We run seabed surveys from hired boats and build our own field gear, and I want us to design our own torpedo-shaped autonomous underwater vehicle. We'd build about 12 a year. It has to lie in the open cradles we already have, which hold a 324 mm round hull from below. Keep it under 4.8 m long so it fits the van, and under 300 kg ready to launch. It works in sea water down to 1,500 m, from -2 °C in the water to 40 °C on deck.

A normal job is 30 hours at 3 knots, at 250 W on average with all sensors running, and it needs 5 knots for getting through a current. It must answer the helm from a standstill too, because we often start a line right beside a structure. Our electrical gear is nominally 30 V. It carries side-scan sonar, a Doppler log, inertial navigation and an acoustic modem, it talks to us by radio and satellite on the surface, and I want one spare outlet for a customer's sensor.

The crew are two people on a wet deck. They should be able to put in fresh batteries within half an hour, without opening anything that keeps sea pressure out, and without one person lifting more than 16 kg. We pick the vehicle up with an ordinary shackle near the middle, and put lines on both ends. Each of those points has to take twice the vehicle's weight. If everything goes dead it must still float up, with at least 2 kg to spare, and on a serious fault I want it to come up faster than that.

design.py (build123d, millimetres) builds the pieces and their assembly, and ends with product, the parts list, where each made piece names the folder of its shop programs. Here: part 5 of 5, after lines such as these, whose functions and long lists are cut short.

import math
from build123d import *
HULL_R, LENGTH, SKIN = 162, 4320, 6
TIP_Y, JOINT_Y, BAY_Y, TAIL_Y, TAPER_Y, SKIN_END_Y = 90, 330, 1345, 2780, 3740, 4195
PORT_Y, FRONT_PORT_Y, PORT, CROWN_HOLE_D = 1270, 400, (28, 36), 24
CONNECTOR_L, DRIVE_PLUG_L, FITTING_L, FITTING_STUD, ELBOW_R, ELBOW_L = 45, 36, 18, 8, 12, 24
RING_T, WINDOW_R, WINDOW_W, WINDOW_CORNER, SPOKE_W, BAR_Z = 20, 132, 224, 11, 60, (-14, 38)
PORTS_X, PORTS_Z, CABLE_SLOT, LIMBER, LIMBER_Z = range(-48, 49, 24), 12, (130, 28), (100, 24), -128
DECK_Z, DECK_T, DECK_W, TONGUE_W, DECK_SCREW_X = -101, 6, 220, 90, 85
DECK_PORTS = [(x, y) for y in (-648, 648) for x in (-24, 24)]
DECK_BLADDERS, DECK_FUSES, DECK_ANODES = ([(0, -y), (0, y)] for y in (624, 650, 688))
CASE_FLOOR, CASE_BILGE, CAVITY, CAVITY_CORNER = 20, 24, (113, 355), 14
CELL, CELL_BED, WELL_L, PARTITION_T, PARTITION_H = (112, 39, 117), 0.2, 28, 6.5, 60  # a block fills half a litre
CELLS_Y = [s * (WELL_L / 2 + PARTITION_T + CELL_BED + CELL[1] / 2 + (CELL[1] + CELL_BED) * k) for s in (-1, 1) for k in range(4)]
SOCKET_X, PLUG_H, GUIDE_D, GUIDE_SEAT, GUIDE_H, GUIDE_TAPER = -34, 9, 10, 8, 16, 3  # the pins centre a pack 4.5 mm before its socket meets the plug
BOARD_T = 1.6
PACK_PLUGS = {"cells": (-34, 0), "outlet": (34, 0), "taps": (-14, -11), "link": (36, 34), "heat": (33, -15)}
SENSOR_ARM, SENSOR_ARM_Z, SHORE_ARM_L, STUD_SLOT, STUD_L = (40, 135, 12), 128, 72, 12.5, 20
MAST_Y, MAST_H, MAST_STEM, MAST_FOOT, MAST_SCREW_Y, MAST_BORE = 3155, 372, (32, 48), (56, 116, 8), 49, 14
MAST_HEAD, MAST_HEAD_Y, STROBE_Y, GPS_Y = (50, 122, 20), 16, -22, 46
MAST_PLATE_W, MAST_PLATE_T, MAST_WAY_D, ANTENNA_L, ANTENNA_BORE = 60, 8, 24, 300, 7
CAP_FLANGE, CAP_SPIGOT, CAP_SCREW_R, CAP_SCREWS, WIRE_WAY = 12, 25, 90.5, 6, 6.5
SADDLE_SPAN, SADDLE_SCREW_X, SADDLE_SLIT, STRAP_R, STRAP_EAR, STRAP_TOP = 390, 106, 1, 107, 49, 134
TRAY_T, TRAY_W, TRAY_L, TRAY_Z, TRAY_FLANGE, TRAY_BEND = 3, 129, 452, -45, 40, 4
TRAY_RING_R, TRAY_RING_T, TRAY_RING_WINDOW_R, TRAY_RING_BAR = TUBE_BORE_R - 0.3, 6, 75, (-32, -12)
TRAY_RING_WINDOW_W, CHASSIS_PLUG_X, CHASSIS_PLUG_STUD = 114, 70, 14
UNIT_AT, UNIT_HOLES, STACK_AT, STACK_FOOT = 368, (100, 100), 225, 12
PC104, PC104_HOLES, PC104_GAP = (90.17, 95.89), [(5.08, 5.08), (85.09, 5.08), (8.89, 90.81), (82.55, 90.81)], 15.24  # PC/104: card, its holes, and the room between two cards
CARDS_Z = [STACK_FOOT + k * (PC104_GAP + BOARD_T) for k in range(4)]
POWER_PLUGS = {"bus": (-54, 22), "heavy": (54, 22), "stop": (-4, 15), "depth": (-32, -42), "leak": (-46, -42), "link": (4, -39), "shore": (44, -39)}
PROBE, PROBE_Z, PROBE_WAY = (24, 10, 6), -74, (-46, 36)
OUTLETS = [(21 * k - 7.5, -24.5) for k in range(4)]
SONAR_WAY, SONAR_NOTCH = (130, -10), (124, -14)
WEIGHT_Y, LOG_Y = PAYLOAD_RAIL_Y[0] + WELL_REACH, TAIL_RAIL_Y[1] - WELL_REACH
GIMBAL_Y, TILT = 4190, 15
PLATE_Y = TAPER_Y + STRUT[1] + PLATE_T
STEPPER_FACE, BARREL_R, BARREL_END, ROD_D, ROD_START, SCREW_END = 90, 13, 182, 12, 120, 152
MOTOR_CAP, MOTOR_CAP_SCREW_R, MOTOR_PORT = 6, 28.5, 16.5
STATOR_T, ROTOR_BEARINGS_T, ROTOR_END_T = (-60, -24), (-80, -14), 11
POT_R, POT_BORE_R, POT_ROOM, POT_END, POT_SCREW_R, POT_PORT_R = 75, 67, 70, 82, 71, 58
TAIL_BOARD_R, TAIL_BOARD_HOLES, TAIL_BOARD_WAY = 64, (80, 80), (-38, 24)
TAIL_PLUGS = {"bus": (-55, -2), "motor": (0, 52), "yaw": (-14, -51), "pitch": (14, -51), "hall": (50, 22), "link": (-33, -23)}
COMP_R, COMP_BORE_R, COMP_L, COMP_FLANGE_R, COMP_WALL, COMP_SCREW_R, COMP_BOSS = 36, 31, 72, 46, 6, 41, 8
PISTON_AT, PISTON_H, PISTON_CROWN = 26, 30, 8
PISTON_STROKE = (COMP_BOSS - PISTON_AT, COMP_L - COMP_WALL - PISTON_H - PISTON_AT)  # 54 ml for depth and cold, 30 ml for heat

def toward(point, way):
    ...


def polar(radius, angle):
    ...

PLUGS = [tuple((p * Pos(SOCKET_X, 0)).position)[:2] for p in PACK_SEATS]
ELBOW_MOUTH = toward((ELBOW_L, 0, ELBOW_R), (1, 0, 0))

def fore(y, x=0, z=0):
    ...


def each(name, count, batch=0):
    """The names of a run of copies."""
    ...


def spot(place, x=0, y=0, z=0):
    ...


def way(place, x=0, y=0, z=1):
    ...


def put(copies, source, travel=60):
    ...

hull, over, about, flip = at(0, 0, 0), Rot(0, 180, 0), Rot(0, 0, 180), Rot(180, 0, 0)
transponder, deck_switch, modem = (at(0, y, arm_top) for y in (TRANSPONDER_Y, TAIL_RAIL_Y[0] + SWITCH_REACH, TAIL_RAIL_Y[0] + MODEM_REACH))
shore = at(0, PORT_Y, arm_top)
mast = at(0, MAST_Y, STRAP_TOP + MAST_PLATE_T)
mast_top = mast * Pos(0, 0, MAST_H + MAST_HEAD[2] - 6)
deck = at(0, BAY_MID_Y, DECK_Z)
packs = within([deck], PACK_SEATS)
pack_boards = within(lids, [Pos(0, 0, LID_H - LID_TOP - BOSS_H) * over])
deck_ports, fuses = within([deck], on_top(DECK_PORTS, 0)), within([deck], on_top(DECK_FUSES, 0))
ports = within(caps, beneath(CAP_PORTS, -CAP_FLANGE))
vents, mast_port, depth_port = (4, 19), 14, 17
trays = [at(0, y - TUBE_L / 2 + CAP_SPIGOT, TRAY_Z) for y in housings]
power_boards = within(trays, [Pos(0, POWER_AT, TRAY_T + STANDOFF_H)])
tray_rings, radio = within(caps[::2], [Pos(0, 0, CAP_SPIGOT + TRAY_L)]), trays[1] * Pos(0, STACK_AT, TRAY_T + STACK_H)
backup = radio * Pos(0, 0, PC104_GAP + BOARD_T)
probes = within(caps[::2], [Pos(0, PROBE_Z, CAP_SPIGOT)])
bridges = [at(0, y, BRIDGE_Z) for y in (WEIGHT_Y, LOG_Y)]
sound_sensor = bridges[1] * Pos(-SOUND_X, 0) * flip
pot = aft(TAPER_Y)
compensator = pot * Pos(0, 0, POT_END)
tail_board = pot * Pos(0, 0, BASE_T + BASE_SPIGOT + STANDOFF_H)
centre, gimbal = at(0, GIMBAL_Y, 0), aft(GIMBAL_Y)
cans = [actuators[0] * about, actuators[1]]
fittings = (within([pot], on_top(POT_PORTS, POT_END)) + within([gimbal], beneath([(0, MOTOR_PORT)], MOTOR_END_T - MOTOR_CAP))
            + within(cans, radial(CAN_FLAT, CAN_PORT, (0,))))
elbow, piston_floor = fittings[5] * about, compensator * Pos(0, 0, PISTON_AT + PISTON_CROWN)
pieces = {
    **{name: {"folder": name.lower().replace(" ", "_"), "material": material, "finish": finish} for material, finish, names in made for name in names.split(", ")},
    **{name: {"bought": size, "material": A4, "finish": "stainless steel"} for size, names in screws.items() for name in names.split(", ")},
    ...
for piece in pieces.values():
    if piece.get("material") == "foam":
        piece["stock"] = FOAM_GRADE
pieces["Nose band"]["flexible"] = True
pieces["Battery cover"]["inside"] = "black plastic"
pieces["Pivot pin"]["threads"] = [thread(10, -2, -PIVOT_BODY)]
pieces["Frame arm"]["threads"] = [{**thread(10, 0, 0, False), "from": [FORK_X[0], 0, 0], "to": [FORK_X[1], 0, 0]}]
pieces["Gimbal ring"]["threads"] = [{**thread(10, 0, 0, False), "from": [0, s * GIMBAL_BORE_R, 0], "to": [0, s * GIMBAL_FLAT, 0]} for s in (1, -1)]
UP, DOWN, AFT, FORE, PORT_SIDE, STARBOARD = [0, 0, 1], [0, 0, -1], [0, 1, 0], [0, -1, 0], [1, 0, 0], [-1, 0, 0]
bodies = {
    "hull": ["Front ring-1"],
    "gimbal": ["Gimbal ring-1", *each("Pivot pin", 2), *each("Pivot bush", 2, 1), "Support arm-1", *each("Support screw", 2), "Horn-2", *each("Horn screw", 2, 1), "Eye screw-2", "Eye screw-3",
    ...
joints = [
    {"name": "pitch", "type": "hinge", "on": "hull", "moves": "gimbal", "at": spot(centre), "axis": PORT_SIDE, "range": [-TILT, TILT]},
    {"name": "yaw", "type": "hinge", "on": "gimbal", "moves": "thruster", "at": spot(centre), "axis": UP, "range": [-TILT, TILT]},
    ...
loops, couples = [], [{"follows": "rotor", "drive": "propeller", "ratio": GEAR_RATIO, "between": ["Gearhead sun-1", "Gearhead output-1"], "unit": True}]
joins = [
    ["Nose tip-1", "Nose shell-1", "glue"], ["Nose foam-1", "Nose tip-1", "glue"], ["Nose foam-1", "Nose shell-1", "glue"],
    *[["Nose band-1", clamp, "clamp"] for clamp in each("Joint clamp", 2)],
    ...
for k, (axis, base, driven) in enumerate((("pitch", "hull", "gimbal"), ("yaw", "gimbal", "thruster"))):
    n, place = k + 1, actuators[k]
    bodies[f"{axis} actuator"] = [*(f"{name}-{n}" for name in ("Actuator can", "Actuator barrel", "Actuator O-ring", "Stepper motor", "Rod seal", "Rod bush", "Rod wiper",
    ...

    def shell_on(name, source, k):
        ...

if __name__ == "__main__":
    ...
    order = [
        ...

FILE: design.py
        put("@payload section", FORE), put(each("Section bolt", 4), AFT), put("@tail section", AFT), put(each("Section bolt", 4, 1), FORE),
        *shell_on("@battery belly", DOWN, 3),
        put("@nose", FORE), put("Joint clamp-1", UP, 180), put("Joint clamp-2", DOWN, 180), {"put": ["Nose band-1"], "in_place": "opened"}, put("Band screw-1", UP), put("Band nut-1", DOWN),
        put("Drop weight-1", DOWN), put([*each("Side foam", 2), *each("End foam", 2)], UP, 280), *[put(f"@pack {n}", UP, 280) for n in range(1, 6)],
        put([*each("Top foam", 2), "Middle foam-1"], UP, 120), put("@lift point", UP), put(each("Lock washer", 2), UP), put(each("Beam bolt", 2), UP), *shell_on("Battery cover-1", UP, 2),
    ]

    # ------------------------------------------------------------ cables
    # 30 V bus (27.5 to 33 V): five packs in parallel, each 10 A, fused at 15 A and switched by its pack board -> blind-mate plugs -> junction box
    #   -> a 20 A fuse for each branch -> main housing (15 A at 5 knots, 25 A for seconds) and payload housing (4 A; 10 A while charging).
    # Data: a second chain through all five plugs carries the RS-485 link of all boards, and Ethernet between the two computers.
    # Main power board: feeds the computer always, and switches the tail (20 A), the Doppler log, the inertial unit and the backup card (1 A each).
    # Backup card: 5 V for the radio card and for the strobe (1 A each). It is armed before a dive, and then feeds both from its own cells when the bus fails.
    # Payload power board: the same board switches the sonar, the transponder's trigger and the weight release; its heavy output is the second payload interface.
    # Shore connector: Ethernet to the payload computer, and 10 A of charge through a 15 A fuse and blocking diodes, so that its contacts are dead at sea.
    # Mast: one cable with the strobe's pair and two coaxial lines, from the radio card to the sleeve antenna and to the GPS and satellite patch.
    # Tail board, 30 V, 20 A peak: a three-phase bridge with Hall inputs drives the propeller motor; two bridges drive each stepper, 1.5 A, and a
    #   clock and a data line read its absolute encoder, so that both angles are known at power-up. Their wires run in the three oil tubes,
    #   which plug into the controller. No axis has a brake. Each board makes its own 3.3 V, the tail board also 12 V for its gates.
    # Stop: the magnetic switch lies in the gate line of the tail output, and cuts all three drives.
    def run(d, *points, finish="black rubber", body="hull"):
        return {"d": d, "finish": finish, "through": [[body, *p] if len(p) == 2 else list(p) for p in points]}

    def leaves(place, reach=CONNECTOR_L):
        return spot(place, z=reach), way(place)

    def enters(place, reach=CONNECTOR_L):
        return spot(place, z=reach), way(place, z=-1)

    def via(x, y, z, heading, frame=hull):
        return spot(frame, x, y, z), way(frame, *heading)

    def lead(d, start, *points, end, body="hull"):
        return run(d, leaves(start, 0), *points, enters(end, 0), finish="red plastic", body=body)

    def on_board(board, place):
        return board * Pos(*place, BOARD_T)

    def behind(place, depth=12):
        return place * Pos(0, 0, -depth) * flip

    def pack_leads(pack, board):
        plugs, face, top = {name: on_board(board, place) for name, place in PACK_PLUGS.items()}, CELLS_Y[4] - CELL[1] / 2, CASE_FLOOR + CELL[2]
        outlet = pack * Pos(SOCKET_X, 0, CASE_FLOOR + 14)
        in_series = [(-SOCKET_X, a, b) for half in (CELLS_Y[:4], CELLS_Y[4:]) for a, b in zip(sorted(half), sorted(half)[1:])] + [(48, min(CELLS_Y), max(CELLS_Y))]
        return [lead(6, plugs["outlet"], end=outlet),
                *[lead(3, pack * toward((x, a + 6, top), (0, 1, 1)), via(x, a + 16, top + 4, AFT, pack), via(x, b - 16, top + 4, AFT, pack),
                       end=pack * toward((x, b - 6, top), (0, -1, 1))) for x, a, b in in_series],
                lead(2, plugs["link"] * toward((0, 0, 3), (0, -1, 0)), via(-36, 20, top + 8, FORE, pack), via(-36, 8, top - 6, DOWN, pack), end=outlet * Pos(-2, 6)),
                lead(1.5, plugs["heat"], via(-25, -9, top - 8, DOWN, pack), end=pack * toward((-25, -face, top - 18), (0, 1, 0))),
                *[lead(3, plugs["cells"], end=pack * toward((-SOCKET_X, s * face, top - 10), (0, -s, 0))) for s in (1, -1)],
                *[lead(2, plugs["taps"], via(14, s * 14 - 11, top + 3, [0, s, 0], pack), via(14, s * 135, top + 5, [0, s, 0], pack),
                       end=pack * toward((14, s * CELLS_Y[-1], top), (0, -s, 1))) for s in (1, -1)]]

    def box_leads(d, level, *terminals):
        """A chain through terminals (x, y, z) under the deck, which runs at this level between them."""
        links = []
        for a, b in zip(terminals, terminals[1:]):
            heading = Vector(b[0] - a[0], b[1] - a[1]).normalized()
            bends = [Vector(*a[:2], level) + heading * (a[2] - level), Vector(*b[:2], level) - heading * (b[2] - level)]
            links.append(lead(d, deck * Pos(*a) * flip, *[via(*bend, heading, deck) for bend in bends], end=deck * Pos(*b) * flip))
        return links

    def plug_pins(offset):
        return [(PLUGS[k][0] + offset, PLUGS[k][1] + offset, -DECK_T - 10) for k in (1, 0, 2, 3, 4)]

    def card_edge(k, level, side, along=0):
        """A plug on a card of a computer, at the edge that looks this way."""
        x, y = (s * size / 2 if s else along for s, size in zip(side, PC104))
        return trays[k] * toward((x, STACK_AT + y, TRAY_T + CARDS_Z[level] + BOARD_T / 2), side)

    def card_plug(card, x, side):
        """The same on the front or rear edge of a card that stands on the stack."""
        return card * toward((x, side[1] * PC104[1] / 2, PC104_GAP + BOARD_T / 2), side)

    def housing_leads(k, unit_face, to_plugs, to_computer):
        """Leads from the front cap and from the power board, within one housing."""
        tray, board = trays[k], power_boards[k]
        card = lambda x, level: card_edge(k, level, FORE, x)
        inside = lambda n: via(ports[n].position.X, 0, PORTS_Z - TRAY_Z, AFT, tray)
        return [*[lead(4, behind(ports[n]), inside(n), end=on_board(board, place)) for n, place in to_plugs],
                *[lead(4, behind(ports[n]), inside(n), end=card(0.8 * ports[n].position.X, 3)) for n in to_computer],
                lead(1.5, probes[k] * Pos(0, 0, PROBE[2]), via(*PROBE_WAY, -6, UP, tray), via(*PROBE_WAY, 16, UP, tray), via(PROBE_WAY[0], 47, 28, AFT, tray), end=on_board(board, POWER_PLUGS["leak"])),
                lead(2, on_board(board, POWER_PLUGS["link"]), via(8, 95, 36, AFT, tray), end=card(8, 1)),
                lead(3, on_board(board, OUTLETS[3]), via(48, 110, 46, AFT, tray), end=card(30, 2)),
                lead(3, on_board(board, OUTLETS[2]), via(45, 115, 58, [0.3, 1, 0], tray), via(50, 185, 35, AFT, tray), end=tray * toward((50, unit_face, 35), (0, -1, 0))),
                lead(4, card_edge(k, 1, AFT), end=tray * toward((0, unit_face, TRAY_T + CARDS_Z[1] + BOARD_T / 2), FORE))]

    def rear_lead(k, start, x, z, d=4, stations=(285, 385)):
        """Along the tube's wall to the connector on that side of the tray ring."""
        inlet = trays[k] * toward((math.copysign(CHASSIS_PLUG_X, x), TRAY_L + TRAY_RING_T - CHASSIS_PLUG_STUD, PORTS_Z - TRAY_Z), FORE)
        return lead(d, start, *[via(x, y, z, AFT, trays[k]) for y in stations], end=inlet)

    def board_to_rear(k, place, x, z):
        return rear_lead(k, on_board(power_boards[k], place), x, z, stations=(175, 285, 385))

    def coil(frame, radius, level, first, last):
        """Points of a service loop round a frame's axis, from one angle to another."""
        steps, sense = math.ceil(abs(last - first) / 60), math.copysign(90, last - first)
        return [via(*polar(radius, a), level, [*polar(1, a + sense), 0], frame) for a in (first + (last - first) * n / steps for n in range(steps + 1))]

    def cap_lead(k, side, n):
        """From a plug on the tray ring to a port of the rear cap, with a loop that lets the cap come 200 mm off."""
        ring, x, level = tray_rings[k], -ports[n].position.X, 19 + 2.5 * side
        return lead(4, ring * toward((-side * (CHASSIS_PLUG_X - 2), PORTS_Z + 8, level), (0.3 * side, 1, 0)), *coil(ring, 56, level, 90 + 10 * side, 90 - 110 * side),
                    via((x + 52 * side) / 2, -38 - abs(x) / 2, level, [-side, 0, 0], ring), via(x, -12, level, [0, 1, 0], ring), leaves(behind(ports[n], CAP_FLANGE + CAP_SPIGOT) * flip, 0), end=behind(ports[n]))

    tail_plugs = {name: on_board(tail_board, place) for name, place in TAIL_PLUGS.items()}
    stop_link = on_board(power_boards[0], POWER_PLUGS["stop"])  # the payload has no drives, so a wire bridges its stop input
    tube_ways = {
        "motor": [leaves(fittings[0], DRIVE_PLUG_L), via(0, PLATE_Y + 10, POT_PORT_R, AFT), via(-26, PLATE_Y + 100, 14, AFT), ("thruster", *enters(fittings[3], FITTING_L))],
        "pitch": [leaves(fittings[2], DRIVE_PLUG_L), via(-33, PLATE_Y + 24, 2, [0.3, 1, -0.7]), via(-33, PLATE_Y + 96, -100, [0, 0.05, -1]), via(-18, PLATE_Y + 74, -128, [0.6, -0.8, 0]),
                  ("pitch actuator", *enters(fittings[4], FITTING_L))],
        "yaw": [leaves(fittings[1], DRIVE_PLUG_L), via(40, PLATE_Y + 4, 24, [-0.8, 1, 0]), via(-12, PLATE_Y + 85, 43, [-0.15, 1, 0]),
                ("yaw actuator", *via(ELBOW_L + 38, -22, ELBOW_R + 24, [0, 0.8, -1], elbow)), ("yaw actuator", *enters(elbow * ELBOW_MOUTH, 0))],
    }
    cables = [
        *[cable for pack, board in zip(packs, pack_boards) for cable in pack_leads(pack, board)],
        # junction box: the bus from fuse to fuse through all five plugs, each fuse to its connector, and the data chain
        *box_leads(4, -29.5, (3, DECK_FUSES[0][1], -12), *plug_pins(-3), (3, DECK_FUSES[1][1], -12)),
        *[link for (_, y), (x, port_y) in zip(DECK_FUSES, DECK_PORTS[::2]) for link in box_leads(3.5, -23, (-1, y, -12), (x - 3, port_y, -12))],
        *box_leads(2.5, -25, (*DECK_PORTS[1], -12), *plug_pins(3), (*DECK_PORTS[3], -12)),
        # junction box to both housings: power and data
        *[run(8, leaves(deck_ports[k]), via(x, BAY_Y + RING_T, PORTS_Z, FORE), via(x, BAY_Y - RING_T, PORTS_Z, FORE), enters(ports[n])) for k, x, n in ((0, -24, 6), (1, 24, 8))],
        *[run(8, leaves(deck_ports[k]), via(x, TAIL_Y - RING_T, PORTS_Z, AFT), via(x, TAIL_Y + RING_T, PORTS_Z, AFT), enters(ports[n])) for k, x, n in ((2, -24, 13), (3, 24, 11))],
        # payload: sonar arrays, transponder, weight release, second interface, and the shore connector that charges the packs in place
        *housing_leads(0, UNIT_AT - 75, [(2, OUTLETS[0]), (1, OUTLETS[1]), (0, POWER_PLUGS["heavy"])], [3]),
        board_to_rear(0, POWER_PLUGS["bus"], -68, 58), board_to_rear(0, POWER_PLUGS["shore"], 66, 82),
        rear_lead(0, card_edge(0, 2, PORT_SIDE), 76, 57, 3), rear_lead(0, card_edge(0, 3, PORT_SIDE), 68, 70),
        *[rear_lead(0, trays[0] * toward((s * 58, UNIT_AT - 40, 40), (s, 1, 0)), s * 70, 42, stations=(385,)) for s in (1, -1)],
        *[cap_lead(0, side, n) for side, numbers in ((-1, (5, 6)), (1, (7, 8, 9))) for n in numbers],
        run(6, leaves(ports[7]), via(0, PORT_Y - 22, PORTS_Z - 2, AFT), via(0, PORT_Y - 1, 34, UP), (spot(shore, z=-STUD_L), UP)),
        lead(1, stop_link * Pos(-1.25, 0), via(-3, 0, 14, UP, stop_link), via(3, 0, 14, DOWN, stop_link), end=stop_link * Pos(1.25, 0)),
        *[run(5, leaves(ports[n]), via(s * 88, 1272, 1, [s, 0, -0.3]), *[via(s * SONAR_WAY[0], y, SONAR_WAY[1], FORE) for y in (1230, 1088)], via(s * 130, 1020, -50, [0, -1, -0.6]))
          for s, n in ((-1, 5), (1, 9))],
        run(6, leaves(ports[2]), via(0, WEIGHT_Y + 40, PORTS_Z, FORE), via(0, WEIGHT_Y + 3, 45, UP), (spot(transponder, z=-STUD_L), UP)),
        run(5, leaves(ports[1]), via(12, WEIGHT_Y + 30, 18, FORE), via(0, WEIGHT_Y, -12, DOWN), (spot(bridges[0]), DOWN)),
        # main housing: stop switch, modem, mast, Doppler log, depth and sound velocity sensors, tail controller
        *housing_leads(1, UNIT_AT - 70, [(13, POWER_PLUGS["bus"]), (10, POWER_PLUGS["stop"])], [11, 12]),
        lead(3, on_board(power_boards[1], OUTLETS[1]), via(14, 130, 90, [0, 1, 0.4], trays[1]), end=card_plug(backup, 14, FORE)),
        lead(2, card_plug(backup, -30, FORE), via(ports[mast_port].position.X, 0, PORTS_Z - TRAY_Z, FORE, trays[1]), end=behind(ports[mast_port])),
        lead(2, card_plug(backup, 20, AFT), via(20, 57, PC104_GAP / 2, DOWN, backup), end=card_plug(radio, 20, AFT)),
        *[lead(2.5, behind(ports[mast_port]), via(ports[mast_port].position.X, 0, PORTS_Z - TRAY_Z, AFT, trays[1]),
               end=radio * toward((x, -30, PC104_GAP + 7), (0, -1, 0))) for x in (-18, -8)],
        lead(2, card_plug(radio, 0, AFT), via(0, 57, PC104_GAP / 2, DOWN, radio), end=card_edge(1, 3, AFT)),
        board_to_rear(1, POWER_PLUGS["heavy"], 66, 82), board_to_rear(1, OUTLETS[0], -66, 80), board_to_rear(1, POWER_PLUGS["depth"], -68, 48),
        rear_lead(1, card_edge(1, 3, STARBOARD, -20), -76, 57), *[rear_lead(1, card_edge(1, 3, [s, 0, 0], 20), s * 66, 70, 2) for s in (1, -1)],
        *[cap_lead(1, side, n) for side, numbers in ((-1, (15, 16, depth_port)), (1, (18,))) for n in numbers],
        run(4, leaves(ports[10]), via(68, 2835, PORTS_Z, PORT_SIDE), via(88, 2857, 16, [0, 1, 0.4]), via(80, 2875, 50, [-0.3, 0, 1]), via(25, 2874, 90, [-1, 0, 0.3]),
            via(0, 2855, 98, FORE), (spot(deck_switch, z=-STUD_L), UP)),
        run(5, leaves(ports[12]), via(0, 2839, -6, DOWN), via(-25, 2869, -25, [-1, 1, 0]), via(-72, 2886, 15, UP), via(-30, 2885, 80, [1, 0, 0.6]), (spot(modem, z=-STUD_L), UP)),
        run(5, leaves(ports[mast_port]), via(-70, 2835, PORTS_Z, STARBOARD), via(-92, 2857, 20, [0, 1, 0.5]), via(-75, 2872, 90, [0.5, 0, 1]), via(-37, 2915, STRAP_TOP, AFT),
            via(-37, MAST_Y - 24, STRAP_TOP - 4, AFT), via(-17, MAST_Y, STRAP_TOP - 4, PORT_SIDE), via(0, 0, 6, UP, mast), leaves(mast, MAST_H - ANTENNA_L)),
        *[lead(1.2, mast * Pos(0, s, MAST_H - ANTENNA_L), via(0, s, MAST_H, UP, mast), via(0, y / 2, -4, [0, s, 0], mast_top), end=mast_top * Pos(0, y) * flip)
          for s, y in ((-1, STROBE_Y), (1, GPS_Y - 14))],

        run(6, leaves(ports[16]), via(-14, LOG_Y - 35, 20, AFT), via(0, LOG_Y, -10, DOWN), (spot(bridges[1]), DOWN)),
        run(5, leaves(ports[15]), via(-49, LOG_Y - 38, 15, AFT), via(-66, LOG_Y - 7, 15, [-1, 0.6, -0.3]), (spot(sound_sensor, z=-STUD_L), DOWN)),
        run(10, leaves(ports[18]), via(16, LOG_Y, PORTS_Z + 6, [-0.15, 1, 0]), enters(fore(TAPER_Y, 0, PORTS_Z))),
        # inside the controller: supply, link and Hall leads
        lead(3, behind(fore(TAPER_Y, 0, PORTS_Z)), via(-11, 15.5, 23, [-1, 0.3, 0], pot), via(-29, 21, 24, [-1, 0.3, 0], pot), via(*TAIL_BOARD_WAY, 30, [-0.5, 0, 1], pot),
             via(-48, 11, 64, [-0.6, -1, 0], pot), end=tail_plugs["bus"]),
        lead(1.5, behind(fore(TAPER_Y, 0, PORTS_Z - 3)), via(-11, 12.5, 23, [-1, 0.3, 0], pot), via(-29, 18, 24, [-1, 0.3, 0], pot), via(-37, 21, 30, UP, pot),
             via(-35, 0, 46, FORE, pot), end=tail_plugs["link"]),
        lead(1.5, tail_plugs["hall"], *coil(pot, 34, 60, -25, -220), end=behind(fittings[0])),
        # oil tubes, with slack for the gimbal, and the leads that run in them, each with a service loop over the tail board
        *[run(8, *tube_way, finish="#c9b84a plastic") for tube_way in tube_ways.values()],
        run(4, leaves(tail_plugs["motor"], 0), *coil(pot, 38, 55, 140, 385), leaves(fittings[0], -12), *tube_ways["motor"],
            ("thruster", spot(gimbal, 0, MOTOR_PORT, STATOR_T[0] - 5), AFT), finish="red plastic"),
        *[run(4, leaves(tail_plugs[axis], 0), *coil(pot, 36 + 2.5 * s, 50.5, -90 - 35 * s, -90 - 200 * s), leaves(fittings[n], -12), *tube_ways[axis],
              *[(f"{axis} actuator", *enters(fittings[4 + k], z)) for z in (0, -FITTING_STUD)], (f"{axis} actuator", spot(cans[k], 3, 0, STEPPER_FACE - 52), way(cans[k])), finish="red plastic")
          for k, (axis, s, n) in enumerate((("pitch", 1, 2), ("yaw", -1, 1)))],
    ]

    product = {
        "name": "Autonomous underwater vehicle, free-flooding, 324 mm",
        "yearly": 12,
        "pieces": pieces, "bodies": bodies, "joins": joins, "joints": joints, "loops": loops, "couples": couples,
        "stops": [{"joint": "oil level", "at": PISTON_STROKE[0], "between": ["Compensator piston-1", "Controller housing-1"]},
                  {"joint": "oil level", "at": PISTON_STROKE[1], "between": ["Compensator piston-1", "Compensator cylinder-1"]}],
        "springs": [{"copy": "Compensator spring-1", "from": ["piston", spot(compensator, z=PISTON_AT + PISTON_CROWN)], "to": ["hull", spot(compensator, z=COMP_L - COMP_WALL)]}],
        # pitch and yaw: 380 N on the rod at most, on a lever of 46 and 36 mm at the weaker end; the duct asks 10 N m at 5 knots and full helm
        "drives": [{"joint": "pitch", "by": ["Stepper motor-1", "Lead screw-1"], "rated": 13.5, "peak": 17.5, "speed": 9},
                   {"joint": "yaw", "by": ["Stepper motor-2", "Lead screw-2"], "rated": 10.5, "peak": 13.5, "speed": 12},
                   {"joint": "propeller", "by": ["Motor stator-1", "Motor rotor-1"], "rated": 4, "peak": 6, "speed": 4500}],
        "tolerances": {"together": [["Steering plate", "Frame arm"]]},  # with both pivots in line, the reamer is run through plate and arm before the dowels go in
        "cables": cables,
        "order": order,
        "show": [{"move": {"propeller": 720}, "seconds": 1, "steady": True},
                 {"move": {"propeller": 1440, "pitch": -TILT}, "seconds": 1, "steady": True},
                 {"move": {"propeller": 2520, "pitch": TILT}, "seconds": 1.5, "steady": True},
                 {"move": {"propeller": 3240, "pitch": 0, "yaw": TILT}, "seconds": 1, "steady": True},
                 {"move": {"propeller": 4320, "yaw": -TILT}, "seconds": 1.5, "steady": True},
                 {"move": {"propeller": 5040, "yaw": 0}, "seconds": 1, "steady": True}],
        "balances": True, "stands": False,
        "spec": {"size": [None, LENGTH, None], "grams": 260000, "depth_m": 1500, "volts": 30, "watts": 250, "run_hours": 30, "use": "under water, sea water", "celsius": [-2, 40]},
    }
